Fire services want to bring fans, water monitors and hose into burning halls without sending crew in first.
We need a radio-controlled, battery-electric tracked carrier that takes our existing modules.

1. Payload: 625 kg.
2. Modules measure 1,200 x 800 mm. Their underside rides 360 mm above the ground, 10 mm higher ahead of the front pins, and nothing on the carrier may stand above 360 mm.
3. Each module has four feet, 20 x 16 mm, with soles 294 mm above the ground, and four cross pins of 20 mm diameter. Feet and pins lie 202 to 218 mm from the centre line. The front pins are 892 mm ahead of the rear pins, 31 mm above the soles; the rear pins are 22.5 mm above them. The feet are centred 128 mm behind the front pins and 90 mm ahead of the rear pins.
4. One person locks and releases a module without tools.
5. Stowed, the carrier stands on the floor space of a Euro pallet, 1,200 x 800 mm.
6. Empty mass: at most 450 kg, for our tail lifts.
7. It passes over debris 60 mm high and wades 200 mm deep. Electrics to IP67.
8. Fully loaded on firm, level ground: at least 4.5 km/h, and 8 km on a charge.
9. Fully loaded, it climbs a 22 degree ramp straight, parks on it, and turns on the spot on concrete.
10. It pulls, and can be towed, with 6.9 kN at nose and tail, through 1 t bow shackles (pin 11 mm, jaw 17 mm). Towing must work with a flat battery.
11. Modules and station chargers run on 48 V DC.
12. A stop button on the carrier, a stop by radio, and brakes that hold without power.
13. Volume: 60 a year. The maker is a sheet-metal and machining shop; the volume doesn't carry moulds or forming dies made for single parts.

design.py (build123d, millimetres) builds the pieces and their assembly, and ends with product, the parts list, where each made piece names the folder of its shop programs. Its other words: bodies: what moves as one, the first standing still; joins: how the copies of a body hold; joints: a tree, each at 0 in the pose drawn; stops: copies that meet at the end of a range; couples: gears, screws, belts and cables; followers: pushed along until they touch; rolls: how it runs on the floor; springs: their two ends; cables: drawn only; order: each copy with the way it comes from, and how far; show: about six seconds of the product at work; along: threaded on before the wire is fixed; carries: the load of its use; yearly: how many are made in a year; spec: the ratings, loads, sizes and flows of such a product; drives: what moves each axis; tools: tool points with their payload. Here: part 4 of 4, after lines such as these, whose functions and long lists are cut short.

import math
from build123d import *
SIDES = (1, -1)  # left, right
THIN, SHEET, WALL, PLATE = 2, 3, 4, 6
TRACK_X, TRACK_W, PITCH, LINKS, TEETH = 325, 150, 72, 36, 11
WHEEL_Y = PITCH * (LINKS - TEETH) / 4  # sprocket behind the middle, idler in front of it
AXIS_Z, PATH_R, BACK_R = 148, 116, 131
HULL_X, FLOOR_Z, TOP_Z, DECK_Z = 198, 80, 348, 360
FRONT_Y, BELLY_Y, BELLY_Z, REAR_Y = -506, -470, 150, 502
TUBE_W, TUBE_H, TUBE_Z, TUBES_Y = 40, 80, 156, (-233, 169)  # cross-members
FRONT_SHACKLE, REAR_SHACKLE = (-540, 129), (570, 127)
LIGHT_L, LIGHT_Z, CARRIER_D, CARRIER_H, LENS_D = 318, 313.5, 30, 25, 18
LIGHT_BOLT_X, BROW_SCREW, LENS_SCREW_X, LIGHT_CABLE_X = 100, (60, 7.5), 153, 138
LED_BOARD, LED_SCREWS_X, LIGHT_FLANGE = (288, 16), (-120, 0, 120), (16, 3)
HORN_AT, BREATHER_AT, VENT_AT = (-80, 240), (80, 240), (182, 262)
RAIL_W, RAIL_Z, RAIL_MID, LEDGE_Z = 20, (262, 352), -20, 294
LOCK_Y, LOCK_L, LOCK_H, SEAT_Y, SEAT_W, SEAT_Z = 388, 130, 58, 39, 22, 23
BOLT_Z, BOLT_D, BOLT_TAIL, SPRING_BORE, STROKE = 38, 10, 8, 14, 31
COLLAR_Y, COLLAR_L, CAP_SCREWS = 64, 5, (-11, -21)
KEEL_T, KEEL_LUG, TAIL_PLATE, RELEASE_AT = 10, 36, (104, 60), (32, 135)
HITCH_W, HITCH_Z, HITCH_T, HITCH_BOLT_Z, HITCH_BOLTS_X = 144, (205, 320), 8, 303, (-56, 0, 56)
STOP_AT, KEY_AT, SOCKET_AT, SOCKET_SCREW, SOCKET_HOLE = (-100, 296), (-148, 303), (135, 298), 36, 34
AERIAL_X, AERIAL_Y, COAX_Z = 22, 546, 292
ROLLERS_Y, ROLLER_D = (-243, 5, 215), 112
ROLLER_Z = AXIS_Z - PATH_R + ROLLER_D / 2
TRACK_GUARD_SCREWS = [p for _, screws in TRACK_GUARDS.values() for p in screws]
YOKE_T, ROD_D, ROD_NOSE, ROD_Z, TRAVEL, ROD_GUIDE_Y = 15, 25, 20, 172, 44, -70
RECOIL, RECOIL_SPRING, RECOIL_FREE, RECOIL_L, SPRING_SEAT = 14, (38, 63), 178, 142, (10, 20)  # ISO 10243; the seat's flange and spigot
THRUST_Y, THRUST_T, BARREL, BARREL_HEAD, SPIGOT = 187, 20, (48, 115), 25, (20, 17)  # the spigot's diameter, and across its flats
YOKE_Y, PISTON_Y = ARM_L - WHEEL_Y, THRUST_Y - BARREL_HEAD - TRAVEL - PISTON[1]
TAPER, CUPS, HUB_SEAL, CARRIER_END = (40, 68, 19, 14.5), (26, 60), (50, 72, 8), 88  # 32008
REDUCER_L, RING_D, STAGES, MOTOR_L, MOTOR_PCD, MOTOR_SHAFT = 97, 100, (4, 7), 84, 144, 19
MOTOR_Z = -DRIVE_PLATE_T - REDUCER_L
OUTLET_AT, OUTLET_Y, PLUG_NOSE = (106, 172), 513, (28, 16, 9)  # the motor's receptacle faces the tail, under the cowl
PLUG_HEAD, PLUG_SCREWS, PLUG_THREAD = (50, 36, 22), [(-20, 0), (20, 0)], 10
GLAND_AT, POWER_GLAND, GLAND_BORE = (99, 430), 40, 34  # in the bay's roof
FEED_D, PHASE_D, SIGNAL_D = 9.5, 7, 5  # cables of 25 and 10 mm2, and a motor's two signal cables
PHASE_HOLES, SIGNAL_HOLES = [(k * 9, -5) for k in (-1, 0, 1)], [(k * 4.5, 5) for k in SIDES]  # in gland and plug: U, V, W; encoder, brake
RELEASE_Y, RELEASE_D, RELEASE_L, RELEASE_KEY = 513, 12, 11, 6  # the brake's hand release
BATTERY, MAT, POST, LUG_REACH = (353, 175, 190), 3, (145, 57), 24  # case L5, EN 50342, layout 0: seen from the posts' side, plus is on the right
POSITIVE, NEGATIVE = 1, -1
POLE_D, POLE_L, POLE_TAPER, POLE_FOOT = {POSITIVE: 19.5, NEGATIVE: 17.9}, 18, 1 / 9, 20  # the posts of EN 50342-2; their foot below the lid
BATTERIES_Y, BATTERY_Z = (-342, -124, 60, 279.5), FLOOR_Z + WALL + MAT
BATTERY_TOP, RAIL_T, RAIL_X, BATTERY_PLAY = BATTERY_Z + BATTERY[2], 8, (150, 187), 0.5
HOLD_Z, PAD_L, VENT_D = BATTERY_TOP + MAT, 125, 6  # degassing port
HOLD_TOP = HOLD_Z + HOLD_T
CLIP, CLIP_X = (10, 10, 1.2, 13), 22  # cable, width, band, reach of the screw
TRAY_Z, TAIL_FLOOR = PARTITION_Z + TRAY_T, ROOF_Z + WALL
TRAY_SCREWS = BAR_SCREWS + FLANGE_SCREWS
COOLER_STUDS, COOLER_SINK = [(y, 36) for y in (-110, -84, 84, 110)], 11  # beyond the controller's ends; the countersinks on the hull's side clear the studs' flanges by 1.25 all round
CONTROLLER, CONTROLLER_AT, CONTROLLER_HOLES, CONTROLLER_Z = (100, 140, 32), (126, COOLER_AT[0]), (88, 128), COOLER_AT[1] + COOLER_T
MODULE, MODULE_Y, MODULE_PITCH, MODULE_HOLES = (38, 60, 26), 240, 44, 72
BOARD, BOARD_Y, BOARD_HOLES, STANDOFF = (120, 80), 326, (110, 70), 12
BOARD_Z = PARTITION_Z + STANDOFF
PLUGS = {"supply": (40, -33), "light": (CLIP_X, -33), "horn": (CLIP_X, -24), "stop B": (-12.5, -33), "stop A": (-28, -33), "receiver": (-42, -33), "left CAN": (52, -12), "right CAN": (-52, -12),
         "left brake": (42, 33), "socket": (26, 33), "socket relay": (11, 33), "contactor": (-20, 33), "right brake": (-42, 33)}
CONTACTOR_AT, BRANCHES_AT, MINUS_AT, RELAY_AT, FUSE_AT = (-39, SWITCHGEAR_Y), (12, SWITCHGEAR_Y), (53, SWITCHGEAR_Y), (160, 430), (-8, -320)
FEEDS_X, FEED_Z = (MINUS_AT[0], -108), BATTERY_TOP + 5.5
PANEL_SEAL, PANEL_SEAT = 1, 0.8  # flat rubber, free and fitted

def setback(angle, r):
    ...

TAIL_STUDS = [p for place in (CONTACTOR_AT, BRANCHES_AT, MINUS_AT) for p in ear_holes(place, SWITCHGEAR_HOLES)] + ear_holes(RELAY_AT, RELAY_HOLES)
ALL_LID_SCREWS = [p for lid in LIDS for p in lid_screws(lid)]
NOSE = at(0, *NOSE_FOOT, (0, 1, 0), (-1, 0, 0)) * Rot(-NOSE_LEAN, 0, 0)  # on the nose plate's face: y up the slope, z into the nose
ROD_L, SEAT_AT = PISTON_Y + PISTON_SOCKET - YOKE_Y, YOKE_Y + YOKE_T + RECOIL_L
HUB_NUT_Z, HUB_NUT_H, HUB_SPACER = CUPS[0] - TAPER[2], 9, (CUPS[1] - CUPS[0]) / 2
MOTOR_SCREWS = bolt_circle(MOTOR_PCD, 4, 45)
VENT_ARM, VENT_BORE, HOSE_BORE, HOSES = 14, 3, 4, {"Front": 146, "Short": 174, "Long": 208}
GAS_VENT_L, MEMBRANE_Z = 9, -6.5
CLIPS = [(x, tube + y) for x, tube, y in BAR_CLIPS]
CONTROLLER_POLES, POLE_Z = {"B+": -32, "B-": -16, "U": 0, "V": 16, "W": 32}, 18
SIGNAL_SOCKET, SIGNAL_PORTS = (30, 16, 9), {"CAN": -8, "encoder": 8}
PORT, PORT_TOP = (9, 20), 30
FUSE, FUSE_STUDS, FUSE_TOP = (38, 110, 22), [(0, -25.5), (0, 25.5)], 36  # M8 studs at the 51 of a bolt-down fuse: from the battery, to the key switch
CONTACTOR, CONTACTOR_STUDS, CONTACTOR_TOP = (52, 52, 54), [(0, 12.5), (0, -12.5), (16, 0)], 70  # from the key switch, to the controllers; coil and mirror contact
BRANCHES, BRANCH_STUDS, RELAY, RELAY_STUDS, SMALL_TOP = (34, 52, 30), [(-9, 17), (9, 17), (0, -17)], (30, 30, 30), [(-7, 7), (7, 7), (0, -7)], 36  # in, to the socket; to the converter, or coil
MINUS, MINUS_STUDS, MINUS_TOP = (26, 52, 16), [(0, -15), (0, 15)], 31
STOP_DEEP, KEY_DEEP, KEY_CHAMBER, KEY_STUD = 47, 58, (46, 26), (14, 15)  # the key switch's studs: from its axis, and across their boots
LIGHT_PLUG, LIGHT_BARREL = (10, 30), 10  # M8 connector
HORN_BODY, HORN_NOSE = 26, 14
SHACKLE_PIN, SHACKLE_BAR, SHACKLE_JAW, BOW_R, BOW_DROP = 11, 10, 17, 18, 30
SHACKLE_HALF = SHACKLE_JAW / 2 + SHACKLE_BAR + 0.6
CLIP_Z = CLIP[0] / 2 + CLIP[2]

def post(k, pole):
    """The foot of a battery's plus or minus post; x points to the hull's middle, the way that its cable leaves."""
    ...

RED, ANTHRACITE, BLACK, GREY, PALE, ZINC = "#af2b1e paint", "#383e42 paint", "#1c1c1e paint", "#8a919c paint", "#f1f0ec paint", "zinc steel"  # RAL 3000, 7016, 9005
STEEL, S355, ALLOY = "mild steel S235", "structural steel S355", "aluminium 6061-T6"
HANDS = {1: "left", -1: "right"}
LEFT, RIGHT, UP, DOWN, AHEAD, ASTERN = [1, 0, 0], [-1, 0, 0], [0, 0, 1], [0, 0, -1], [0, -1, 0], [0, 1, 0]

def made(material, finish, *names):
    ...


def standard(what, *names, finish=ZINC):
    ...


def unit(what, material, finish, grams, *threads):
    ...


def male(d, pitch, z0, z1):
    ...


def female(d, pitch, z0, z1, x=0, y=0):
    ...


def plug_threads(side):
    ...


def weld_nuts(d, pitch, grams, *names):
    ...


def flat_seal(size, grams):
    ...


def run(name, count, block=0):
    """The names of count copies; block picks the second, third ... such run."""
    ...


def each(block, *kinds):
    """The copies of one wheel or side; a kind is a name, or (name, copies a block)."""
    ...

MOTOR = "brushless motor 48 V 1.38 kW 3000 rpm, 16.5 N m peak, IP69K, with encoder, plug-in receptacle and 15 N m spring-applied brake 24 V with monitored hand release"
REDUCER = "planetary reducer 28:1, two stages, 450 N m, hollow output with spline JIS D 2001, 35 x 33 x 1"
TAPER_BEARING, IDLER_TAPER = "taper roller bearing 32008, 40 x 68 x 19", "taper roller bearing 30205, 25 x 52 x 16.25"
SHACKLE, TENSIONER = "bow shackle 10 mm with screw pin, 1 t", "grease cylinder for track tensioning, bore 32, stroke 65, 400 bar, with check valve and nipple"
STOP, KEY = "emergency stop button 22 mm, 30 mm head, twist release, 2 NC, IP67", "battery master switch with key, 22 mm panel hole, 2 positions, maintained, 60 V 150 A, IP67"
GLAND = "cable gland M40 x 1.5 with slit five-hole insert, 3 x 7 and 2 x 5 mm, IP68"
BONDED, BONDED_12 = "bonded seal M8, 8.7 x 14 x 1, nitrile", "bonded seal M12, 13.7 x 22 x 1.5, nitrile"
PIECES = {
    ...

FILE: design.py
    **made(ALLOY, "#26282b anodised aluminium", "Lock block", "Lock cap", "Lock handle"),
    **made("acrylic", "#f4f1f0 plastic", "Light cover"),
    **made("acetal (POM)", "black plastic", "Track slide"),
    **made("rubber EPDM", "black rubber", "Battery mat", "Battery pad", "Socket gasket"),  # solid, 70 Shore A
    **made("foam", "black rubber", "Lid gasket"),  # closed-cell EPDM
    **made("FR4", "green", "Control board"),
    **made("FR4", "white", "Light board"),

    **standard("ISO10642 M4x12", "Lock cap screw"),
    **standard("ISO10642 M5x12", "Lid bar screw", "Nose screw", "Cheek screw", "Guard screw"),
    **standard("ISO10642 M6x30", "Lock screw"),
    **standard("ISO10642 M10x30", "Fork screw", finish="blackened steel"),
    **standard("ISO4762 M3x8", "Light board screw", "Board screw"),
    **standard("ISO4762 M4x8", "Module screw"),
    **standard("ISO4762 M4x10", "Brow screw", "Clip screw"),
    **standard("ISO4762 M4x12", "Controller screw"),
    **standard("ISO10642 M4x40", "Light cover screw"),
    **standard("ISO4762 M4x30", "Plug screw"),
    **standard("ISO4762 M5x12", "Fuse screw"),
    **standard("ISO4762 M5x16", "Tray screw"),
    **standard("ISO4762 M6x10", "Track guard screw"),
    **standard("ISO4762 M6x30", "Slide screw"),
    **standard("ISO4762 M8x20", "Motor screw"),
    **standard("ISO4762 M8x25", "Idler screw", "Sprocket screw", finish="blackened steel"),
    **standard("ISO4762 M8x40", "Reducer screw"),
    **standard("ISO7380 M8x16", "Hood screw", "Guard bolt"),
    **standard("ISO7380 M8x20", "Hitch bolt"),
    **standard("ISO4017 M8x16", "Hook bolt", finish="blackened steel"),
    **standard("ISO4017 M8x20", "Light bolt"),
    **standard("ISO4017 M8x40", "Battery bolt"),
    **standard("ISO4017 M12x25", "Wheel bolt"),
    **standard("ISO4017 M12x30", "Axle bolt", "Rod bolt"),
    **standard("ISO7040 M5", "Stud nut"),
    **standard("DIN1587 M8", "Hitch nut"),
    **standard("ISO7089 M5", "Stud washer"),
    **standard("ISO7089 M6", "Slide washer"),
    **standard("ISO7089 M8", "Battery washer"),
    **standard("ISO7089 M12", "Wheel washer"),
    **standard(f"STANDOFF M3x{STANDOFF}", "Standoff"),
    **standard("BEARING 6204", "Roller bearing outer", "Roller bearing inner", finish="steel"),  # sealed both sides
    **standard("ORING 86x2", "Hub O-ring", finish="black rubber"),

    **weld_nuts(5, 0.8, 2, "Cheek nut", "Nose nut", "Floor nut", "Tray nut"),
    **weld_nuts(6, 1, 3, "Slide nut"),
    **weld_nuts(8, 1.25, 7, "Cowl nut", "Hood nut"),
    "Socket stud": unit("weld stud M5 x 15, ISO 13918 PT, steel 4.8, nickel plated", "steel", "nickel", 2.2, male(5, 0.8, 2, 15)),
    "Switchgear stud": unit("weld stud M5 x 12, ISO 13918 PT, steel 4.8, nickel plated", "steel", "nickel", 1.8, male(5, 0.8, 2, 12)),
    "Cooling stud": unit("weld stud M5 x 16, ISO 13918 PT, steel 4.8, nickel plated", "steel", "nickel", 2.4, male(5, 0.8, 2, 16)),
    "Lock nut": unit("watertight weld nut M6, closed end", "steel", "steel", 5, female(6, 1, 0, 8.5)),
    "Frame bolt": unit("hexagon flange bolt DIN 6921 M12 x 30, 8.8", "steel", ZINC, 50, male(12, 1.75, 0, -30)),
    "Barrel screw": unit("set screw ISO 4026 M8 x 12", "steel", "blackened steel", 3.4, male(8, 1.25, 0, 12)),
    **{name: unit("thick washer DIN 7349 13 x 30 x 6", "steel", ZINC, 27) for name in ("Axle washer", "Rod washer")},
    "Lid screw": unit("countersunk sealing screw M5 x 12, O-ring under the head", "stainless steel", "stainless steel", 2, male(5, 0.8, -3.1, -12)),  # drawn without its O-ring
    **{name: unit("spacer ring 5.3 x 10 x 2", "stainless steel", "stainless steel", 0.9) for name in ("Lid stop", "Tray spacer")},
    "Bonded seal ring": unit(BONDED, "zinc steel", ZINC, 0.5),
    "Bonded seal lip": unit(BONDED, "rubber NBR", "black rubber", 0.04),
    "Frame seal ring": unit(BONDED_12, "zinc steel", ZINC, 2.1),
    "Frame seal lip": unit(BONDED_12, "rubber NBR", "black rubber", 0.1),
    "Small panel seal": flat_seal("12 x 16", 0.1),
    "Switch seal": flat_seal("22 x 29.5", 0.4),
    "Power gland seal": flat_seal("40 x 46", 0.5),
    "Horn seal": flat_seal("28 x 44", 1.1),
    "Roller circlip": {**unit("bore circlip DIN 472 47 x 1.75", "spring steel", "blackened steel", 7), "flexible": True},
    "Roller seal": unit("rotary shaft seal 30 x 52 x 7, type AS", "rubber NBR", "black rubber", 14),
    "Idler seal": unit("rotary shaft seal 35 x 55 x 7, type AS", "rubber NBR", "black rubber", 14),
    "Hub seal": unit("rotary shaft seal 50 x 72 x 8, type AS", "rubber NBR", "black rubber", 24),
    "Hub bearing cup": unit(TAPER_BEARING, "bearing steel 100Cr6", "steel", 89),
    "Hub bearing cone": unit(TAPER_BEARING, "bearing steel 100Cr6", "steel", 181),
    "Hub nut": unit("self-locking shaft nut KM8, M40 x 1.5", "steel", ZINC, 85, female(TAPER[0], 1.5, 0, -HUB_NUT_H)),
    "Idler bearing outer": unit(IDLER_TAPER, "bearing steel 100Cr6", "steel", 58),
    "Idler bearing inner": unit(IDLER_TAPER, "bearing steel 100Cr6", "steel", 92),
    "Recoil spring": unit(f"die spring ISO 10243, medium load, 63 x 38, free length {RECOIL_FREE}, 226 N/mm", "spring steel", "#2a4d8f paint", 1300),
    "Tension barrel": unit(TENSIONER, "steel", "blackened steel", 1130),
    "Tension piston": unit(TENSIONER, "steel", "chrome", 570),
    "Handle pin": unit("slotted spring pin ISO 8752 3 x 12", "stainless steel", "stainless steel", 0.4),
    "Frame dowel": unit("slotted spring pin ISO 8752 10 x 16", "spring steel", "blackened steel", 6),
    "Slide sleeve": unit("split compression limiter M6, 8 x 18", "spring steel", ZINC, 2.4),
    "Shackle bow": unit(SHACKLE, "forged steel", "galvanised steel", 110, {"male": False, "d": SHACKLE_PIN, "pitch": 1.5, "from": [-SHACKLE_JAW / 2, 0, 0], "to": [-SHACKLE_HALF, 0, 0]}),
    "Shackle pin": unit(SHACKLE, "forged steel", "#3f6fb5 paint", 40, male(SHACKLE_PIN, 1.5, -SHACKLE_HALF - SHACKLE_JAW / 2, -2 * SHACKLE_HALF)),
    "Track": unit(f"rubber track {TRACK_W} x {PITCH} x {LINKS}, steel cord and links", "rubber NR", "#323034 rubber", 20000),

    "Reducer housing": unit(REDUCER, "steel", BLACK, 4300, *[female(8, 1.25, MOTOR_Z, MOTOR_Z + 12, x, y) for x, y in MOTOR_SCREWS]),
    "Reducer output": unit(REDUCER, "case-hardened steel", "steel", 1200),
    "Reducer first stage": unit(REDUCER, "case-hardened steel", "steel", 800),
    "Reducer sun": unit(REDUCER, "case-hardened steel", "steel", 100),
    **{f"{hand.title()} motor case": unit(MOTOR, "aluminium", BLACK, 1700, *plug_threads(s)) for s, hand in HANDS.items()},
    "Motor stator": unit(MOTOR, "steel and copper", "copper", 1600),
    "Motor rotor": unit(MOTOR, "steel and magnets", "steel", 1050),
    "Motor bearing outer": unit(MOTOR, "bearing steel 100Cr6", "steel", 45),
    "Motor bearing inner": unit(MOTOR, "bearing steel 100Cr6", "steel", 25),
    "Brake magnet": unit(MOTOR, "steel and copper", "steel", 1700),
    "Brake disc": unit(MOTOR, "aluminium and friction lining", "#6b5b45 plastic", 130),
    "Encoder ring": unit(MOTOR, "steel and ferrite", "blackened steel", 40),
    "Encoder reader": unit(MOTOR, "plastic", "black plastic", 15),
    "Left brake cover": unit(MOTOR, "aluminium", BLACK, 310),
    "Right brake cover": unit(MOTOR, "aluminium", BLACK, 310),
    "Brake release": unit(MOTOR, "stainless steel", "stainless steel", 8),
    "Release switch": unit(MOTOR, "plastic", "black plastic", 1),
    "Motor plug": unit("right-angle hybrid motor plug, keyed, screw-locked, 3 x 120 A peak and 14 signal poles, IP69K", "plastic", "black plastic", 110),

    "Battery": unit("AGM battery 12 V 95 Ah, case L5, layout 0 (plus on the right), central degassing", "lead in PP", "#2b2d30 plastic", 26500),
    "Battery plus terminal": unit("battery post clamp, plus, 19.5 mm, with red boot, for 25 mm2 cable", "brass in PVC", "#d21f1f plastic", 70),
    "Battery minus terminal": unit("battery post clamp, minus, 17.9 mm, with black boot, for 25 mm2 cable", "brass in PVC", "black plastic", 70),
    "Main fuse": unit("covered holder with bolt-down fuse 125 A, 150 V DC, 20 kA breaking capacity", "plastic", "black plastic", 160),
    "Branch fuses": unit("covered two-way holder with 30 A and 5 A blade fuses, 58 V", "plastic", "black plastic", 50),
    "Contactor": unit("sealed contactor 48 V 200 A, coil 24 V, with mirror contact and precharge resistor", "plastic", "black plastic", 400),
    "Socket relay": unit("power relay 60 V DC 40 A, coil 24 V", "plastic", "black plastic", 45),
    "Minus post": unit("insulated power post, 2 x M8, 250 A", "plastic", "black plastic", 80),
    "Motor controller": unit("brushless motor controller 48 V, 50 A, 120 A peak, CAN, with torque-off input", "aluminium", "aluminium", 700),
    "Receiver": unit("radio receiver 2.4 GHz, 24 V, CAN, with stop and start contacts", "plastic", "#d9a21b plastic", 90),
    "Safety relay": unit("two-channel safety relay 24 V, 2 contacts 6 A, monitored reset", "plastic", "#e6c200 plastic", 90),
    "Converter": unit("DC-DC converter 48 V to 24 V, 120 W", "aluminium", "aluminium", 130),
    "Stop button": unit(STOP, "plastic", "black plastic", 14, male(22, 1.5, 0, -13)),
    "Stop button head": unit(STOP, "plastic", "#d21f1f plastic", 9),
    "Stop contacts": unit(STOP, "plastic", "grey plastic", 28),
    "Key switch": unit(KEY, "zinc", "chrome", 36, male(22, 1.5, -4, -16)),
    "Key contacts": unit(KEY, "plastic", "grey plastic", 110),
    "Switch nut": unit("fixing ring M22 x 1.5", "plastic", "grey plastic", 4, female(22, 1.5, 0, 6)),
    "Socket": unit("charging and module socket with flap, 2 x 30 A and 5 signal poles, IP67", "plastic", "#9a9da1 plastic", 120),
    "Horn": unit("panel sounder 24 V 0.1 A, 100 dB, IP68", "plastic", "black plastic", 45, male(28, 1.5, 0, -HORN_NOSE)),
    "Horn nut": unit("hex lock nut M28x1.5", "plastic", "black plastic", 3, female(28, 1.5, 0, 6)),
    "Aerial": unit("stub aerial 2.4 GHz, screw mount, IP67", "plastic", "#b9bcc0 plastic", 30, male(10, 1, 0, -10)),
    "Aerial nut": unit("hex lock nut M10x1", "brass", "nickel", 3, female(10, 1, 0, 4)),
    "Light socket": unit("panel connector M8, 3 poles, thread M12 x 1.5, with 100 mm leads to a JST PH plug, IP67", "brass", "nickel", 16, male(12, 1.5, LIGHT_FLANGE[1], LIGHT_FLANGE[1] + 9),
                         male(8, 1, -LIGHT_BARREL, -LIGHT_BARREL - 8)),
    "Light plug": unit("moulded cable connector M8, 3 poles, screw-locking", "plastic", "black plastic", 3, female(8, 1, 0, 8.5)),
    "Aerial gland": unit("cable gland M12 x 1.5, 9 mm thread, cable 3 to 6.5 mm, IP68", "brass", "nickel", 11, male(12, 1.5, 0, -9)),
    "Gas vent": unit("membrane vent M12 x 1.5 with barb for 6 x 4 hose, IP68", "plastic", "black plastic", 3, male(12, 1.5, 0, -GAS_VENT_L)),
    "Breather": unit("pressure-equalising membrane vent M12 x 1.5, IP68", "plastic", "black plastic", 3, male(12, 1.5, 0, -10)),
    "Small gland nut": unit("hex lock nut M12x1.5", "brass", "nickel", 2, female(12, 1.5, 0, 2.8)),
    "Vent tee": unit("battery degassing tee, 6 mm stem, for 6 x 4 hose", "plastic", "black plastic", 1),
    "Vent elbow": unit("battery degassing elbow, 6 mm stem, for 6 x 4 hose", "plastic", "black plastic", 1),
    **{f"{name} vent hose": unit(f"EPDM hose {VENT_D} x {HOSE_BORE}, {length} long", "rubber EPDM", "black rubber", round(0.02 * length, 1)) for name, length in HOSES.items()},
    "Vent plug": unit("battery degassing plug, 6 mm", "plastic", "black plastic", 0.3),
    "Cable clip": unit("nylon P-clip 10 mm, 10 wide, M4", "plastic", "black plastic", 1),
    "Vent grommet": unit("push-in rubber grommet for a 10 mm hole, 10 x 7, 3 mm panel", "rubber EPDM", "black rubber", 0.7),
    "Power gland": unit(GLAND, "brass", "nickel", 150, male(POWER_GLAND, 1.5, 0, -10)),
    "Power gland insert": unit(GLAND, "rubber CR", "black rubber", 7),
    "Power gland nut": unit("hex lock nut M40x1.5", "brass", "nickel", 24, female(POWER_GLAND, 1.5, 0, 5)),
    "Feed grommet": unit("push-in rubber grommet for a 14 mm hole, 14 x 10, 3 mm panel", "rubber EPDM", "black rubber", 1),
}

BODIES, JOINTS, COUPLES, STOPS, SPRINGS, FOLLOWERS, DRIVES, JOINS = {"hull": ["Hull tub-1"]}, [], [], [], [], [], [], []


def joint(name, kind, copies_on_it, at, axis, on="hull", **more):
    BODIES[name] = copies_on_it
    JOINTS.append({"name": name, "type": kind, "on": on, "moves": name, "at": list(at), "axis": axis, **more})


def join(how, first, *others):
    JOINS.extend([first, other, how] for other in others)


def put(what, way=None, travel=None, **more):
    return {"put": [what] if isinstance(what, str) else what, **({"from": way, "travel": travel} if way else {}), **more}


def group(name, *steps):
    return {"group": name, "steps": list(steps)}


def wheel_steps(kind, k, out):
    """A roller's circlips, then spacer, bearings, seals and sleeves go into a wheel's bore from both ends."""
    ends = list(enumerate((out, [-v for v in out])))
    at_end = lambda name, n: f"{kind} {name}-{2 * k + n + 1}"
    for n, _ in ends:
        join("press", f"Road roller-{k + 1}" if kind == "Roller" else f"Idler hub-{k + 1}", at_end("bearing outer", n), at_end("seal", n))
    return [*[put(at_end("circlip", n), way, 60) for n, way in ends if kind == "Roller"], put([at_end("bearing outer", 0), at_end("bearing inner", 0)], out, 60), put(f"{kind} spacer-{k + 1}", ends[1][1], 80),
            put([at_end("bearing outer", 1), at_end("bearing inner", 1)], ends[1][1], 60), *[put(at_end(name, n), way, 50) for name in ("seal", "sleeve") for n, way in ends]]


# Plates and tubes are joined by MAG fillet welds, and the hull's outer seams are tight; nuts are projection-welded, studs shot on by capacitor discharge.
# Forks are welded on dummy axles, frames on spacers; the rollers' seats are reamed in line afterwards, and masked with the faces round them.
# Screws in tapped metal and in weld or dome nuts go in with medium threadlocker, which also seals them; the lid screws go in dry.
# Hubs and idlers are packed with grease; the flanges of motor and reducer and the idlers' sleeves go on with liquid sealant, controllers and cooling angles with heat paste; none of it is drawn
join("weld", "Hull tub-1", "Front wall-1", "Rear wall-1", *run("Battery rail", 2), *run("Cross tube", 2), "Bulkhead-1", "Partition-1", "Deck frame-1", *run("Lid tab", 2), "Left cowl-1", "Right cowl-1",
     *run("Long pocket", 2), *run("Short pocket", 4), "Left front ledge-1", "Right front ledge-1", "Left rear ledge-1", "Right rear ledge-1", *run("Ledge end", 4), *run("Rim strip", 4),
     *run("Ledge gusset", 8), *run("Frame pad", 4), *run("Cheek nut", 4), *run("Floor nut", 4), *run("Lock nut", 6), *run("Cooling stud", 2 * len(COOLER_STUDS)))
for k, ledge in enumerate(f"{hand} {end} ledge-1" for hand in ("Left", "Right") for end in ("front", "rear")):
    join("weld", ledge, *each(k, "Ledge end", ("Ledge gusset", 2)))
    join("weld", f"Short pocket-{k + 1}", *run("Rail bridge", 2, k))
    join("press", f"Frame pad-{k + 1}", f"Frame dowel-{k + 1}")
for k, hand in enumerate(("Left", "Right")):
    join("weld", f"{hand} cowl-1", *run("Cowl nut", 2, k))
    join("weld", f"Cross tube-{k + 1}", f"Battery post-{k + 1}")
join("weld", "Nose beam-1", "Tow lug-1", *run("Nose nut", 2))
join("weld", "Partition-1", *run("Tray nut", 2))
join("weld", "Hitch bracket-1", *run("Hood nut", 4))
join("weld", "Front wall-1", "Nose beam-1", "Tow lug-1", "Deck frame-1")
join("weld", "Rear wall-1", "Keel-1", "Tail strip-1", "Partition-1", "Deck frame-1", "Left cowl-1", "Right cowl-1", *run("Socket stud", 2), *run("Switchgear stud", len(TAIL_STUDS)))
join("weld", "Keel-1", "Tail plate-1")
join("weld", "Nose plate-1", "Nose pocket-1")
join("weld", "Hitch plate-1", "Hitch bracket-1", "Aerial shelf-1")
join("press", "Electronics tray-1", *run("Standoff", 6))
join("snap", "Bulkhead-1", "Vent grommet-1")
join("snap", "Partition-1", *run("Feed grommet", 2))
join("glue", "Light carrier-1", "Light cover-1")  # screwed, on a bed of silicone that seals it
join("glue", "Hull tub-1", *run("Battery mat", 4))
for k in range(len(TUBES_Y)):
    join("glue", f"Battery bar-{k + 1}", *run("Battery pad", 2, k))
VENTS, VENT_HOSES = [*run("Vent tee", 3), "Vent elbow-1"], ["Front vent hose-1", "Long vent hose-1", "Short vent hose-1", "Long vent hose-2"]
join("press", "Gas vent-1", VENT_HOSES[0])
for k in range(4):
    join("clamp", f"Battery-{k + 1}", *each(k, "Battery plus terminal", "Battery minus terminal"))
    join("press", f"Battery-{k + 1}", f"Vent plug-{k + 1}", VENTS[k])
    join("press", VENT_HOSES[k], *VENTS[max(k - 1, 0):k + 1])


def bonded(first, count, kind="Bonded", **way):
    """The M8 seals are numbered through hooks, light and hitch."""
    return [put([f"{kind} seal ring-{n + 1}", f"{kind} seal lip-{n + 1}"], **way) for n in range(first, first + count)]


def stud_nuts(first, count, **way):
    """They are numbered through socket, switchgear and cooling angles."""
    return [put(run(name, first + count)[first:], **way) for name in ("Stud washer", "Stud nut")]


def inboard(side, rise=70, way=50):
    """The way from the inside of the hull's side, up through the deck."""
    return [[-side * way, 0, 0], [0, 0, rise]]


NOSE_IN = list(Plane(NOSE).z_dir)

ORDER = [
    put("Hull tub-1"), put(run("Floor nut", 4), UP, 20), *[put(run("Cheek nut", 2, k), [-s, 1, 0], 20) for k, s in enumerate(SIDES)],
    put(run("Battery rail", 2), UP, 280), put(run("Cross tube", 2), UP, 260), put(run("Battery post", 2), UP, 160), put("Bulkhead-1", UP, 280), put("Front wall-1", UP, 280),
    put("Rear wall-1", UP, 280), group("partition", put("Partition-1"), put(run("Tray nut", 2), DOWN, 50)), put("@partition", UP, 110), put("Keel-1", ASTERN, 220), put("Tail plate-1", ASTERN, 60),
    *[put(each(k, ("Lock nut", 3), ("Cooling stud", len(COOLER_STUDS))), path=inboard(s)) for k, s in enumerate(SIDES)], put("Tail strip-1", ASTERN, 60),
    *[step for k, hand in enumerate(("Left", "Right")) for step in (group(f"{hand} cowl", put(f"{hand} cowl-1"), put(run("Cowl nut", 2, k), AHEAD, 20)), put(f"@{hand} cowl", ASTERN, 60))],
    put(run("Lid tab", 2), UP, 30), put("Deck frame-1", UP, 30), put("Tow lug-1", AHEAD, 60), group("nose beam", put("Nose beam-1"), put(run("Nose nut", 2), NOSE_IN, 20)), put("@nose beam", AHEAD, 60),
    *[step for k, out in enumerate((LEFT, RIGHT)) for step in (
        put(each(k, "Long pocket", ("Short pocket", 2), ("Ledge end", 2), ("Ledge gusset", 4), ("Frame pad", 2)), out, 40), put([f"{('Left', 'Right')[k]} {end} ledge-1" for end in ("front", "rear")], out, 40),
        put(each(k, ("Rim strip", 2), ("Rail bridge", 4)), out, 40))],
    put(run("Switchgear stud", len(TAIL_STUDS)), UP, 110), put(run("Socket stud", 2), ASTERN, 20), put(run("Frame dowel", 2, 0), LEFT, 30), put(run("Frame dowel", 2, 1), RIGHT, 30),
    put([*run("Switch seal", 2), "Socket gasket-1", "Small panel seal-4", "Small panel seal-5"], ASTERN, 20), put(["Stop button-1", "Stop button head-1"], ASTERN, 60), put(["Key switch-1", "Socket-1", *run("Aerial gland", 2)], ASTERN, 60),
    put([*run("Switch nut", 2), "Small gland nut-3", "Small gland nut-4"], AHEAD, 25), put(["Stop contacts-1", "Key contacts-1"], AHEAD, 20), *stud_nuts(0, 2, way=ASTERN, travel=35),
    group("hitch", put("Hitch plate-1"), group("hitch bracket", put("Hitch bracket-1"), put(run("Hood nut", 2, 0), RIGHT, 20), put(run("Hood nut", 2, 1), LEFT, 20)), put("@hitch bracket", ASTERN, 30), put("Aerial shelf-1", ASTERN, 30),
          put("Hitch hood-1", ASTERN, 80), put(run("Hood screw", 2, 0), LEFT, 20), put(run("Hood screw", 2, 1), RIGHT, 20), put(run("Aerial", 2), UP, 20), put(run("Aerial nut", 2), DOWN, 12)),
    put("@hitch", ASTERN, 90), put(run("Hitch bolt", 3), ASTERN, 35), *bonded(6, 3, path=[[0, -40, 0], [0, 0, 70]]), put(run("Hitch nut", 3), AHEAD, 20),
    put(run("Feed grommet", 2), AHEAD, 20), put("Vent grommet-1", AHEAD, 20),
]

for k, s in enumerate(SIDES):
    hand, n, out, inward = HANDS[s], k + 1, [s, 0, 0], [-s, 0, 0]
    x, track = s * TRACK_X, f"Track-{n}"

    # The motor turns the sprocket through both planetary stages and a spline, whose flanks bear 58 MPa at peak torque.
    axis = (x, WHEEL_Y, AXIS_Z)
    joint(f"{hand} sprocket", "hinge", each(k, "Hub shaft", "Hub nut", "Hub spacer", "Sprocket drum", "Sprocket", ("Sprocket screw", 8), ("Wheel washer", 4), ("Wheel bolt", 4), "Reducer output", ("Hub bearing cone", 2)), axis, LEFT)
    joint(f"{hand} planet carrier", "hinge", each(k, "Reducer first stage"), axis, LEFT)
    joint(f"{hand} rotor", "hinge", each(k, "Motor rotor", "Reducer sun", "Brake disc", "Encoder ring", ("Motor bearing inner", 2)), axis, LEFT)
    COUPLES += [{"follows": f"{hand} planet carrier", "drive": f"{hand} sprocket", "ratio": STAGES[0], "between": each(k, "Reducer first stage", "Reducer output"), "unit": True},
                {"follows": f"{hand} rotor", "drive": f"{hand} planet carrier", "ratio": STAGES[1], "between": each(k, "Reducer sun", "Reducer first stage"), "unit": True}]
    DRIVES.append({"joint": f"{hand} sprocket", "by": each(k, "Motor stator", "Motor rotor"), "rated": 116, "peak": 435, "speed": 630, "brake": True})

    # For towing, a 6 mm hexagon key through the tail plate lifts the brake; the cam rests over centre at both ends.
    # As it leaves its place the release switch opens the stop circuit, so the carrier doesn't drive until both brakes are set again.
    cover = f"{hand.title()} brake cover-1"
    joint(f"{hand} brake release", "hinge", each(k, "Brake release"), (s * RELEASE_AT[0], RELEASE_Y, RELEASE_AT[1]), ASTERN, range=[0, 90], holds_by=[cover, f"Brake release-{n}"])
    STOPS += [{"joint": f"{hand} brake release", "at": angle, "between": [f"Brake release-{n}", cover]} for angle in (0, 90)]

    # Grease pumped in through the frame's window pushes the fork forward against the track, and the valve holds it; a turn of the valve lets it out.
    # The piston has 21 mm more to take up a worn track; the range gives only the way that slackens the track as drawn
    joint(f"{hand} tensioner", "slide", each(k, "Tension piston"), (x, THRUST_Y, ROD_Z), ASTERN, range=[0, TRAVEL], holds_by=each(k, "Tension barrel", "Tension piston"))
    joint(f"{hand} push rod", "slide", each(k, "Push rod", "Spring seat", "Rod washer", "Rod bolt"), (x, ROD_GUIDE_Y, ROD_Z), ASTERN, range=[0, TRAVEL])
    FOLLOWERS.append({"joint": f"{hand} push rod", "between": each(k, "Push rod", "Tension piston"), "toward": 1})
    STOPS.append({"joint": f"{hand} tensioner", "at": TRAVEL, "between": each(k, "Tension piston", "Tension barrel")})

    # The rod's bolt holds the recoil spring at 8.1 kN, above the 6.9 kN of full reverse pull. A stone in the track pushes the fork back, at 11.3 kN by 14 mm; one of 20 mm asks 7.
    joint(f"{hand} fork", "slide", each(k, "Left fork arm", "Right fork arm", "Fork yoke", "Idler axle", "Idler spacer", ("Idler sleeve", 2), ("Idler bearing inner", 2), ("Fork screw", 2)), (x, -WHEEL_Y, AXIS_Z), ASTERN,
          on=f"{hand} push rod", range=[0, RECOIL])
    STOPS += [{"joint": f"{hand} fork", "at": 0, "between": each(k, "Fork yoke", "Rod washer")}, {"joint": f"{hand} fork", "at": RECOIL, "between": each(k, "Fork yoke", "Push rod")}]
    SPRINGS.append({"copy": f"Recoil spring-{n}", "from": [f"{hand} push rod", [x, SEAT_AT, ROD_Z]], "to": [f"{hand} fork", [x, YOKE_Y + YOKE_T, ROD_Z]]})
    joint(f"{hand} idler", "hinge", each(k, "Idler hub", "Idler disc", ("Idler screw", 6), ("Idler bearing outer", 2), ("Idler seal", 2)), (x, -WHEEL_Y, AXIS_Z), LEFT, on=f"{hand} fork")
    COUPLES.append({"follows": f"{hand} idler", "drive": f"{hand} sprocket", "between": each(k, "Idler disc", "Sprocket"), "belt": track})

    rollers = [len(ROLLERS_Y) * k + r for r in range(len(ROLLERS_Y))]
    for r, y, place in zip(rollers, ROLLERS_Y, ("front", "middle", "rear")):
        joint(f"{hand} {place} roller", "hinge", each(r, "Road roller", ("Roller circlip", 2), ("Roller bearing outer", 2), ("Roller seal", 2)), (x, y, ROLLER_Z), LEFT)
        COUPLES.append({"follows": f"{hand} {place} roller", "drive": f"{hand} sprocket", "between": [f"Road roller-{r + 1}", f"Sprocket-{n}"], "belt": track})

    # The sprung bolt shuts over the module's rear pin; pulled and turned inward, its handle drops into the notch of the hull's finger.
    bolt_x, bolt_z = s * (HULL_X + RAIL_W / 2), LEDGE_Z + BOLT_Z
    joint(f"{hand} lock", "turn-slide", each(k, "Lock bolt", "Lock handle", "Handle pin"), (bolt_x, LOCK_Y, bolt_z), ASTERN,
          range={"slide": [0, STROKE], "turn": sorted((0, s * 90))}, after={f"{hand} lock.slide": STROKE})
    STOPS += [{"joint": f"{hand} lock.slide", "at": 0, "between": each(k, "Lock bolt", "Lock block")}, {"joint": f"{hand} lock.slide", "at": STROKE, "between": each(k, "Lock bolt", "Lock cap")}]
    SPRINGS.append({"copy": f"Lock spring-{n}", "from": ["hull", [bolt_x, LOCK_Y + LOCK_L, bolt_z]], "to": [f"{hand} lock", [bolt_x, LOCK_Y + COLLAR_Y + COLLAR_L, bolt_z]]})
    join("press", f"Handle pin-{n}", *each(k, "Lock bolt", "Lock handle"))

    # A loaded skid turn gives 75 MPa either way at the rear outrigger's weld, and 150 at the frame's end; full recoil gives 175 there.
    join("weld", f"Frame channel-{n}", *each(k, "Outer frame plate", "Inner frame plate", "Frame end", "Thrust plate", "Rod guide", ("Slide nut", 2)))
    join("weld", f"Inner frame plate-{n}", *each(k, "Drive plate", "Frame doubler", "Frame end"), *run("Fork guide", 2, 2 * k + (s > 0)))
    join("weld", f"Drive plate-{n}", f"Drive stiffener-{n}")
    join("weld", f"Outer frame plate-{n}", f"Frame end-{n}", *run("Fork guide", 2, 2 * k + (s < 0)))
    for tube, plate, flange in zip(run("Outrigger", 2, k), each(k, "Frame doubler", "Drive plate"), run("Outrigger flange", 2, k)):
        join("weld", tube, plate, flange)
    join("weld", f"Fork yoke-{n}", *each(k, "Left fork arm", "Right fork arm"))
    join("weld", f"Push rod-{n}", f"Spring seat-{n}")
    join("press", f"Track slide-{n}", *run("Slide sleeve", 2, k))
    join("press", f"Hub carrier-{n}", *each(k, ("Hub bearing cup", 2), "Hub seal"))
    join("press", f"Hub shaft-{n}", *run("Hub bearing cone", 2, k))
    join("weld", f"{hand.title()} guard-1", *each(k, "Guard rib", "Guard bar"))

    cups, cones = run("Hub bearing cup", 2, k), run("Hub bearing cone", 2, k)
    guides, arms = run("Fork guide", 4, k), each(k, "Left fork arm", "Right fork arm")
    ends = lambda name, way: [f"{name}-{2 * r + 1 + (way == inward)}" for r in rollers]
    motor = [f"{hand.title()} motor case-1", *each(k, "Motor stator", "Motor rotor", ("Motor bearing outer", 2), ("Motor bearing inner", 2), "Brake magnet", "Brake disc", "Encoder ring", "Encoder reader", "Brake release", "Release switch"), cover]
    ORDER += [
        *[group(f"roller {r + 1}", put(f"Road roller-{r + 1}"), *wheel_steps("Roller", r, out)) for r in rollers],
        group(f"{hand} idler", put(f"Idler hub-{n}"), put(f"Idler disc-{n}", inward, 60), put(run("Idler screw", 6, k), out, 40), *wheel_steps("Idler", k, out), put(f"Idler axle-{n}", out, 120)),
        group(f"{hand} push rod", put(f"Push rod-{n}"), put(f"Spring seat-{n}", ASTERN, 200), put(f"Recoil spring-{n}", AHEAD, 170)),  # the spring is pressed up while the bolt goes in
        group(f"{hand} fork", put(f"Fork yoke-{n}"), put(arms, AHEAD, 30), put(f"@{hand} push rod", ASTERN, 30), put(f"Rod washer-{n}", AHEAD, 20), put(f"Rod bolt-{n}", AHEAD, 40),
              put(f"@{hand} idler", AHEAD, 160), put(f"Fork screw-{2 * k + 1}", out, 40), put(f"Fork screw-{2 * k + 2}", inward, 40)),
        group(f"{hand} hub", put(f"Hub carrier-{n}"), put(cups[0], out, 40), put(cups[1], inward, 60), put(cones[0], out, 40), put(f"Hub seal-{n}", out, 20),
              put(f"Hub shaft-{n}", out, 170), put(f"Hub spacer-{n}", inward, 120), put(cones[1], inward, 100), put(f"Hub nut-{n}", inward, 90)),
        group(f"{hand} sprocket", put(f"Sprocket drum-{n}"), put(f"Sprocket-{n}", inward, 30), put(run("Sprocket screw", 8, k), out, 40)),
        group(f"{hand} track unit", put(f"Frame channel-{n}"), put(run("Slide nut", 2, k), DOWN, 70), put(each(k, "Thrust plate", "Rod guide"), DOWN, 70), put(f"Inner frame plate-{n}", inward, 30), put(f"Outer frame plate-{n}", out, 30),
              put(guides[1::2], DOWN, 80), put(guides[::2], DOWN, 80), put(f"Frame end-{n}", ASTERN, 30), put(each(k, "Drive plate", "Frame doubler"), inward, 30),
              put([f"Drive stiffener-{n}", *run("Outrigger", 2, k)], inward, 30), put(run("Outrigger flange", 2, k), inward, 30),
              put(f"Track slide-{n}", UP, 30), *[put(run(name, 2, k), UP, 70) for name in ("Slide sleeve", "Slide washer", "Slide screw")],
              put(each(k, "Tension barrel", "Tension piston"), path=[[0, -THRUST_T - 1, 0], [0, 0, -140]]), put(f"Barrel screw-{n}", DOWN, 30),
              put(f"@{hand} fork", AHEAD, 490), *[step for r in rollers for step in (put(f"@roller {r + 1}", DOWN, 100), put(f"Roller axle-{r + 1}", out, 130))],
              *[put(ends(name, way), way, 36) for way in (out, inward) for name in ("Axle washer", "Axle bolt")],
              put(f"@{hand} hub", out, 140), put(f"Hub O-ring-{n}", inward, 40), put(each(k, "Reducer housing", "Reducer output", "Reducer first stage", "Reducer sun"), inward, 70), put(run("Reducer screw", 8, k), inward, 140),
              put(motor, inward, 30), put(run("Motor screw", 4, k), inward, 30), put(f"@{hand} sprocket", out, 90), put(run("Wheel washer", 4, k), out, 20), put(run("Wheel bolt", 4, k), out, 40)),
        put(f"Power gland seal-{n}", UP, 30), put(each(k, "Power gland", "Power gland insert"), UP, 50), put(f"Power gland nut-{n}", path=[[0, 0, -100], [0, 150, 0]]),
        put(f"@{hand} track unit", out, 280), *bonded(8 * k, 8, "Frame", way=inward, travel=20), put(run("Frame bolt", 8, k), path=inboard(s, 250)),
        put(f"Motor plug-{n}", ASTERN, 60), put(run("Plug screw", 2, k), ASTERN, 50),  # the lead's 130 mm of free length take up what frame and hull are off; its gland is tightened last
        put(track, in_place="wound"),  # the endless track is levered on with the idler drawn back
        put(each(k, "Front track guard", "Rear track guard"), out, 30), put(run("Track guard screw", len(TRACK_GUARD_SCREWS), k), out, 30),
        group(f"{hand} guard", put(f"{hand.title()} guard-1"), put(f"Guard rib-{n}", ASTERN, 60), put(f"Guard bar-{n}", ASTERN, 40)),
        put(f"@{hand} guard", DOWN, 180), put(run("Guard bolt", 2, k), ASTERN, 25), put(run("Guard screw", 2, k), DOWN, 20),
        put(f"Module hook-{n}", out, 30), *bonded(2 * k, 2, path=inboard(s)), put(run("Hook bolt", 2, k), path=inboard(s)),
        group(f"{hand} lock", put(f"Lock block-{n}"), put(f"Lock bolt-{n}", ASTERN, 130), put(f"Lock spring-{n}", ASTERN, 90), put(f"Lock cap-{n}", ASTERN, 30), put(run("Lock cap screw", 2, k), ASTERN, 25),
              put(f"Lock handle-{n}", ASTERN, 30), put(f"Handle pin-{n}", out, 20)),
        put(f"@{hand} lock", out, 40), put(run("Lock screw", 3, k), out, 40),
    ]

FROM_HULL, FROM_NOSE = [[0, 36, 0], [-20, 0, 0], [0, 0, 140]], [[0, -12, 0], [0, 0, -60], [0, -60, 0]]

ORDER += [
    group("light", put("Light carrier-1"), put("Light socket-1", ASTERN, 20), put("Small panel seal-1", ASTERN, 25), put("Light board-1", AHEAD, 20), put(run("Light board screw", 3), AHEAD, 20), put("Light cover-1", AHEAD, 30), put(run("Light cover screw", 2), ASTERN, 45),
          put("Brow-1", UP, 30), put(run("Brow screw", 2), UP, 45)),
    put("@light", AHEAD, 60), *bonded(4, 2, path=FROM_HULL), put(["Small panel seal-2", "Horn seal-1"], path=FROM_HULL), put([*run("Light bolt", 2), "Light plug-1", "Gas vent-1"], path=FROM_HULL), put("Horn-1", path=[[0, 31, 0], [0, 0, 140]]),
    put(["Small panel seal-3", "Horn nut-1"], path=FROM_NOSE), put("Breather-1", path=FROM_NOSE), put("Small gland nut-1", path=[[0, -5, 0], [-40, 0, 0], *FROM_NOSE[1:]]), put("Small gland nut-2", path=FROM_HULL),
    group("nose", put("Nose plate-1"), put("Nose pocket-1", ASTERN, 30)), put("@nose", AHEAD, 80), put(run("Nose screw", 2), [-v for v in NOSE_IN], 20),
    *[step for k, s in enumerate(SIDES) for step in (put(f"{HANDS[s].title()} cheek-1", [s, -1, 0], 30), put(run("Cheek screw", 2, k), [s, -1, 0], 20))],
    put(["Contactor-1", "Branch fuses-1", "Minus post-1", "Socket relay-1"], UP, 120), *stud_nuts(2, len(TAIL_STUDS), way=UP, travel=80),
    put(run("Battery mat", 4), UP, 290), put(run("Battery", 4), UP, 290),
    group("vent line", put(VENTS[-1]), *[put(copy, AHEAD, 20) for k in (3, 2, 1) for copy in (VENT_HOSES[k], VENTS[k - 1])]),
    put("@vent line", path=[[7.5, 0, 0], [0, 0, 36], [-40, 0, 0], [0, 0, 70]]), put(VENT_HOSES[0], in_place="threaded"), put(run("Vent plug", 4), path=[[-7.5, 0, 0], [0, 0, 36], [40, 0, 0], [0, 0, 70]]),
    *[step for k, end in enumerate(("front", "rear")) for step in (group(f"{end} bar", put(f"Battery bar-{k + 1}"), put(run("Battery pad", 2, k), DOWN, 20)), put(f"@{end} bar", UP, 90))],
    put(run("Battery washer", 2), UP, 60), put(run("Battery bolt", 2), UP, 90),  # 6 N m: 2 kN on each battery's lid, 7.7 times its weight
    *[step for k, s in enumerate(SIDES) for step in (
        group(f"{HANDS[s]} controller", put(f"Cooling angle-{k + 1}"), put(f"Motor controller-{k + 1}", UP, 60), put(run("Controller screw", 4, k), UP, 60)), put(f"@{HANDS[s]} controller", path=inboard(s, way=42)),
        *stud_nuts(2 + len(TAIL_STUDS) + len(COOLER_STUDS) * k, len(COOLER_STUDS), path=inboard(s)))],
    put(run("Cable clip", len(CLIPS)), UP, 60), put(run("Clip screw", len(CLIPS)), UP, 60), put("Main fuse-1", UP, 60), put(run("Fuse screw", 2), UP, 60),
    group("tray", put("Electronics tray-1"), put(run("Standoff", 6), DOWN, 20), put(["Receiver-1", "Safety relay-1", "Converter-1"], UP, 50),
          put(run("Module screw", 6), UP, 50), put("Control board-1", UP, 50), put(run("Board screw", 6), UP, 30)),
    put(run("Tray spacer", 2), UP, 60), put("@tray", UP, 70), put(run("Tray screw", len(TRAY_SCREWS)), UP, 60),
    put([*run("Battery plus terminal", 4), *run("Battery minus terminal", 3)], UP, 110), put("Battery minus terminal-4", UP, 110),  # the pack's minus goes on last, and comes off first
    put("Lid bar-1", UP, 20), put(run("Lid bar screw", 2), UP, 20),
    put("Lid gasket-1", UP, 20), put(run("Lid stop", len(ALL_LID_SCREWS)), UP, 20), put(["Front lid-1", "Rear lid-1"], UP, 20), put(run("Lid screw", len(ALL_LID_SCREWS)), UP, 20),
]

for k, (end, hole, way) in enumerate((("front", FRONT_SHACKLE, 1), ("rear", REAR_SHACKLE, -1))):
    joint(f"{end} shackle", "hinge", each(k, "Shackle bow", "Shackle pin"), (0, *hole), LEFT, slack=True)
    ORDER += [put(f"Shackle bow-{k + 1}", DOWN, 50), put(f"Shackle pin-{k + 1}", [way, 0, 0], 45)]


def cable(d, colour, *corners):
    """Runs straight from corner to corner, and round each at 3.3 diameters."""
    points = [Vector(c) for c in corners]
    ways = [(b - a).normalized() for a, b in zip(points, points[1:])]
    through = [(points[0], ways[0])]
    for p, a, b in zip(points[1:], ways, ways[1:]):
        back = setback(a.get_angle(b), 3.3 * d)
        through += [(p - a * back, a), (p + b * back, b)]
    return {"d": d, "finish": f"{colour} rubber", "through": [["hull", list(p), list(way)] for p, way in (*through, (points[-1], ways[-1]))]}


def lug(k, pole):
    return (post(k, pole) * Pos(LUG_REACH, 0, FEED_Z - BATTERY_TOP + POLE_FOOT)).position


def link(k):
    """From one battery's minus to the next one's plus: it lies on their lids, inboard of the cooling angles."""
    start, end = lug(k, NEGATIVE), lug(k + 1, POSITIVE)
    return cable(FEED_D, "black", start, *[(math.copysign(LINK_X, p.X), p.Y, p.Z) for p in (start, end)], end)


def rising(foot, z):
    """Straight up from a terminal to the height z."""
    return foot, (*foot[:2], z)


def falling(foot, z):
    return rising(foot, z)[::-1]


def plug(name):
    return PLUGS[name][0], BOARD_Y + PLUGS[name][1], BOARD_Z + 1.6


def port(module, a, b, shift=0):
    """On the receiver (-1), the safety relay (0) or the converter (1)."""
    return module * MODULE_PITCH + a * PORT[0] + shift, MODULE_Y + b * PORT[1], TRAY_Z + PORT_TOP


def stud(place, local, top, dx=0, dy=0):
    """On a unit of the tail's shelf, at the height top above it."""
    return place[0] + local[0] + dx, place[1] + local[1] + dy, TAIL_FLOOR + top


def pole(side, name):
    """A controller's power terminal; both units stand the same way round, so their terminals follow each other along +x."""
    return side * CONTROLLER_AT[0] + CONTROLLER_POLES[name], CONTROLLER_AT[1] + CONTROLLER[1] / 2 - 8, POWER_Z


def battery_lead(side, name, lane, leaves, arrives):
    """From B+ or B- into a lane beside the tray; on the right it crosses over the phases."""
    start = pole(side, name)
    return start, (start[0], leaves, POWER_Z), (side * LANES_X[lane], arrives, POWER_Z)


def signal_port(side, name, y):
    return side * CONTROLLER_AT[0] + SIGNAL_PORTS[name], y, SIGNAL_Z


def motor_lead(side, hole, z, run_z):
    """From the height z down through the gland, back over the motor at run_z, and down into the plug."""
    x, y = side * GLAND_AT[0] + hole[0], GLAND_AT[1] + hole[1]
    return (x, y, z), (x, y, run_z), *falling((side * OUTLET_AT[0] + hole[0], OUTLET_Y + PLUG_HEAD[2] / 2 + hole[1], OUTLET_AT[1] + PLUG_HEAD[1] / 2), run_z)


def arch(d, colour, start, end, z, *between):
    """Up from one terminal, along at the height z, and down to the other."""
    return cable(d, colour, *rising(start, z), *[(*p, z) for p in between], *falling(end, z))


# Cables and their ways
LINK_X, UNDER_TRAY, LANES_X = 65, (-53, 294), (71, 81)
UNDER_Z, PHASE_RUN_Z, SIGNAL_RUN_Z = 306, 217, 226  # the phases under the battery leads; phases and signal cables over the motor
POWER_Z, OVER_Z, SIGNAL_Z = CONTROLLER_Z + POLE_Z, 329, CONTROLLER_Z + CONTROLLER[2] + 4.5
BRAKE_WIRE_Z, LOW_Z, THIN_Z, TOP_WIRE_Z = 340, 345, 349, 353  # the layers in which the signal cables cross
SIGNAL_Y, CLIPPED_Z, PASS_Z, PAIR = CONTROLLER_AT[1] + SIGNAL_SOCKET[1] / 2, HOLD_TOP + CLIP_Z, 332, 2.2
STOP_BACK, KEY_BACK, SOCKET_BACK = [REAR_Y + PANEL_SEAT - deep for deep in (STOP_DEEP, KEY_DEEP, 22)]
LUG_TOP, FUSE_LUG_Z, FUSE_ENDS_Y = POWER_Z - TAIL_FLOOR, HOLD_TOP + FUSE_TOP - 7, [FUSE_AT[1] + y for _, y in FUSE_STUDS]
FED, SWITCHED = [(CONTACTOR_AT, local, LUG_TOP) for local in CONTACTOR_STUDS[:2]]
PACK_PLUS, PACK_MINUS = lug(0, POSITIVE), lug(3, NEGATIVE)
RETURN, SMALL_RETURN = [(MINUS_AT, local, MINUS_TOP) for local in MINUS_STUDS]
BRANCH, RELAYED = [[stud(place, local, SMALL_TOP) for local in studs] for place, studs in ((BRANCHES_AT, BRANCH_STUDS), (RELAY_AT, RELAY_STUDS))]

CABLES = [
    *[link(k) for k in range(3)],
    cable(FEED_D, "red", PACK_PLUS, (95, PACK_PLUS.Y, FEED_Z), (45, PACK_PLUS.Y, FUSE_LUG_Z), (FUSE_AT[0], PACK_PLUS.Y, FUSE_LUG_Z), (FUSE_AT[0], FUSE_ENDS_Y[0] - 10, FUSE_LUG_Z)),
    cable(FEED_D, "red", (FUSE_AT[0], FUSE_ENDS_Y[1] + 10, FUSE_LUG_Z), (FUSE_AT[0], -258, FUSE_LUG_Z), (-CLIP_X, -212, CLIPPED_Z), (-CLIP_X, 30, CLIPPED_Z), (UNDER_TRAY[0], 75, CLIPPED_Z),
          *[(UNDER_TRAY[0], y, UNDER_TRAY[1]) for y in (120, 305)], (-87, 337, UNDER_TRAY[1]), (FEEDS_X[1], 357, FEED_Z), (FEEDS_X[1], 396, FEED_Z),
          (KEY_AT[0], 428, KEY_AT[1] - KEY_STUD[0]), (KEY_AT[0], KEY_BACK, KEY_AT[1] - KEY_STUD[0])),
    cable(FEED_D, "red", (KEY_AT[0] + 7.5, stud(*FED)[1], KEY_AT[1] + KEY_STUD[0]), stud(*FED, dx=-7.5)),
    cable(FEED_D, "black", PACK_MINUS, (MINUS_AT[0], PACK_MINUS.Y, FEED_Z), (MINUS_AT[0], stud(*RETURN)[1] - 10, FEED_Z)),
    cable(FEED_D, "red", *battery_lead(1, "B+", 0, 250, 288), (LANES_X[0], 382, POWER_Z), (2, 382, POWER_Z), stud(*SWITCHED, dx=4.6, dy=-5.9)),
    cable(FEED_D, "red", *battery_lead(-1, "B+", 1, 297, 297), (-LANES_X[1], 385, POWER_Z), stud(*SWITCHED, dx=-5.3, dy=-5.3)),
    cable(FEED_D, "black", *battery_lead(1, "B-", 1, 254, 293), (LANES_X[1], 380, POWER_Z), *falling(stud(*RETURN, dx=5), POWER_Z)),
    cable(FEED_D, "black", *battery_lead(-1, "B-", 0, 285, 285), (-LANES_X[0], 322, POWER_Z), (-LANES_X[0], 378, OVER_Z), (0, 380, OVER_Z), *falling(stud(*RETURN, dx=-5), OVER_Z)),

    cable(5, "red", stud(*FED, dx=6, dy=4.5), *falling(BRANCH[0], POWER_Z)),
    arch(5, "red", BRANCH[1], RELAYED[0], 310, (45, 466), (122, 462)),
    cable(5, "red", *rising(RELAYED[1], 307), (SOCKET_AT[0] + 7, 468, 307), (SOCKET_AT[0] + 7, SOCKET_BACK, 307)),
    cable(5, "black", (SOCKET_AT[0] - 7, SOCKET_BACK, 292), (SOCKET_AT[0] - 7, 459, 292), stud(MINUS_AT, MINUS_STUDS[1], MINUS_TOP - 5, dx=10)),
    cable(4, "grey", (SOCKET_AT[0] - 7, SOCKET_BACK, 304), *rising((SOCKET_AT[0] - 7, 467, 304), LOW_Z), (60, 440, LOW_Z), *falling(plug("socket"), LOW_Z)),
    arch(4, "grey", plug("socket relay"), RELAYED[2], TOP_WIRE_Z),

    arch(3, "red", BRANCH[2], port(1, -1, 1, -1.7), THIN_Z, (33, 380)),
    arch(3, "black", stud(*SMALL_RETURN), port(1, -1, 1, 1.7), THIN_Z, (50, 292)),
    arch(4, "grey", port(1, 1, 1), plug("supply"), TOP_WIRE_Z),
    arch(4, "yellow", (STOP_AT[0], STOP_BACK + 10, STOP_AT[1] + 19), port(0, 1, -1), TOP_WIRE_Z),
    arch(3, "yellow", port(-1, 1, -1), port(0, -1, -1), THIN_Z),
    arch(3, "yellow", port(0, -1, 1), plug("stop A"), THIN_Z),
    arch(3, "yellow", port(0, 1, 1), plug("stop B"), THIN_Z),
    arch(4, "grey", port(-1, 1, 1), plug("receiver"), TOP_WIRE_Z),
    arch(4, "grey", plug("contactor"), stud(CONTACTOR_AT, CONTACTOR_STUDS[2], CONTACTOR_TOP), BRAKE_WIRE_Z),

    cable(4, "grey", *rising(plug("light"), PASS_Z - PAIR), (CLIP_X, 180, PASS_Z - PAIR), (CLIP_X, 120, CLIPPED_Z - PAIR), (CLIP_X, -415, CLIPPED_Z - PAIR),
          (LIGHT_CABLE_X, -450, LIGHT_Z), (LIGHT_CABLE_X, FRONT_Y - PANEL_SEAT + LIGHT_BARREL + LIGHT_PLUG[1], LIGHT_Z)),
    cable(3, "grey", (LIGHT_CABLE_X, FRONT_Y - PANEL_SEAT - LIGHT_FLANGE[1] - 9, LIGHT_Z), (LIGHT_CABLE_X, FRONT_Y - CARRIER_D, LIGHT_Z)),  # its slack lies coiled in the bore
    cable(4, "grey", *rising(plug("horn"), PASS_Z + PAIR), (CLIP_X, 180, PASS_Z + PAIR), (CLIP_X, 120, CLIPPED_Z + PAIR), (CLIP_X, -415, CLIPPED_Z + PAIR),
          *falling((HORN_AT[0], -459, HORN_AT[1]), LIGHT_Z), (HORN_AT[0], FRONT_Y + WALL + PANEL_SEAT + HORN_BODY, HORN_AT[1])),
]
for s in SIDES:
    coax_x = s * AERIAL_X
    for k, (name, hole) in enumerate(zip("UVW", PHASE_HOLES)):
        start, lane, stagger = pole(s, name), s * GLAND_AT[0] + hole[0], 3 * s * (k - 1)
        CABLES.append(cable(PHASE_D, "orange", start, (start[0], start[1] + 7, POWER_Z), (start[0], 264 + stagger, UNDER_Z), (lane, 305 + stagger, UNDER_Z), (lane, 335, UNDER_Z), (lane, 365, POWER_Z),
                            *motor_lead(s, hole, POWER_Z, PHASE_RUN_Z)))
    CABLES += [
        cable(SIGNAL_D, "green", signal_port(s, "encoder", SIGNAL_Y), signal_port(s, "encoder", 200), (*signal_port(s, "encoder", 235)[:2], LOW_Z), (s * GLAND_AT[0] + SIGNAL_HOLES[0][0], 305, LOW_Z),
              *motor_lead(s, SIGNAL_HOLES[0], LOW_Z, SIGNAL_RUN_Z)),
        cable(SIGNAL_D, "grey", *rising(plug(f"{HANDS[s]} brake"), BRAKE_WIRE_Z), (s * GLAND_AT[0] + SIGNAL_HOLES[1][0], 405, BRAKE_WIRE_Z), *motor_lead(s, SIGNAL_HOLES[1], BRAKE_WIRE_Z, SIGNAL_RUN_Z)),
        cable(4, "violet", signal_port(s, "CAN", SIGNAL_Y), signal_port(s, "CAN", 250), *falling(plug(f"{HANDS[s]} CAN"), SIGNAL_Z)),
        cable(3, "black", *rising(port(-1, -1, s), THIN_Z), (-66, 270, THIN_Z) if s < 0 else (-50, 304, THIN_Z), *falling((coax_x, 474, COAX_Z), THIN_Z),
              *rising((coax_x, AERIAL_Y, COAX_Z), HITCH_Z[1] + SHEET - 10)),
    ]


product = {
    "name": "Tracked robotic carrier",
    "yearly": 60,
    "pieces": PIECES,
    "bodies": BODIES,
    "joins": JOINS,
    "joints": JOINTS,
    "stops": STOPS,
    "couples": COUPLES,
    "followers": FOLLOWERS,
    "springs": SPRINGS,
    "drives": DRIVES,
    "rolls": {"along": AHEAD, "wheels": [[f"{HANDS[s]} sprocket", f"Sprocket-{k + 1}"] for k, s in enumerate(SIDES)], "driven_by": "left sprocket"},
    "tools": [{"on": "Hull tub-1", "at": [0, 0, DECK_Z], "payload_kg": 625}],
    # The module's weight rests on the four ledges; hooks and locks keep it there.
    "carries": [{"on": ["Left front ledge-1", "Right front ledge-1", "Left rear ledge-1", "Right rear ledge-1"], "newtons": 6130}],
    # 48 V traction, 68 A rated, 120 A peak: four 12 V 95 Ah batteries in series, 25 mm2 throughout: 125 A fuse on the front battery bar, master switch with key, contactor, both controllers, minus post.
    #   Each controller is set to draw 60 A at most, the motor's 2.4 kW peak; its 109 A of phase current for 16.5 N m are there up to 1,400 rpm.
    #   Both controllers take B+ (red), B- (black), U, V and W in the same order.
    #   Each motor, by its flexible lead and plug: three 10 mm2 phases (orange), encoder and winding sensor (green) from its own controller; brake coil and release switch (grey, four cores) from the control board.
    # 48 V socket, 30 A fuse behind the master switch: 6 mm2 pair through the socket relay, which closes only with a plug in, and then on stop channel A or on the charger's pilot.
    #   Its signal cable brings CAN, the pilot, which also locks the drive out, and the plug's link to the control board.
    # 48 V control, 5 A fuse behind the master switch: to the converter.
    # 24 V, 5 A, from the converter to the control board: receiver and safety relay 0.3 A, light 0.3 A and horn 0.1 A by low-side switches, logic supply and CAN to both controllers (violet).
    # The stop button and the receiver open both contacts of the safety relay, each in a cable and plug of its own (yellow); it resets only if the contactor's mirror contact has closed.
    #   24 V release loop, 0.1 A, fused at 0.5 A: the safety relay's own supply runs through both release switches in series. A released brake or an unplugged motor drops both channels and bars the reset;
    #   the processor reads the loop, sounds the horn and tells the handset.
    #   24 V stop channel A, 2 A: contactor coil 0.3 A and both brake coils, 0.8 A each, by low-side switches on the board, each coil with a suppressor so that it drops at once; socket relay 0.1 A.
    #   24 V stop channel B, 0.1 A: the torque-off inputs of both controllers. The processor reads both channels, and opens the low-side switches if either is off.
    # 3.3 V, 0.1 A, made on the board: processor and CAN transceiver. Two coaxial leads join the receiver to the aerials.
    # Each controller's 55 W of loss pass through its cooling angle into the hull's side: 1.6 W/K in all, so 35 K over the outside air. The motors stand in the open bay.
    "cables": CABLES,
    "order": ORDER,
    "show": [{"move": {"left lock.slide": STROKE, "right lock.slide": STROKE}, "seconds": 0.8}, {"move": {"left lock.slide": 0, "right lock.slide": 0}, "seconds": 0.4}, {"light": True, "seconds": 0.5},
             {"move": {"left sprocket": 360, "right sprocket": 360}, "seconds": 2.4}, {"move": {"left sprocket": 0, "right sprocket": 0}, "seconds": 2.4}],
    "spec": {"size": [1200, 800, 360], "grams": 396000, "volts": 48, "watts": 2760, "ip": 67,
             "flows": [{"of": "air", "bar": 0, "in": [BATTERY[0] / 2 - 5, BATTERIES_Y[-1], VENT_AT[1]], "out": [VENT_AT[0], FRONT_Y + 1, VENT_AT[1]], "bore": 2.5}],  # the batteries' charging gas, up to the membrane
             "loads": [{"on": "Tow lug-1", "newtons": 6900, "way": AHEAD, "at": [0, *FRONT_SHACKLE]}, {"on": "Keel-1", "newtons": 6900, "way": ASTERN, "at": [0, *REAR_SHACKLE]}]},
}
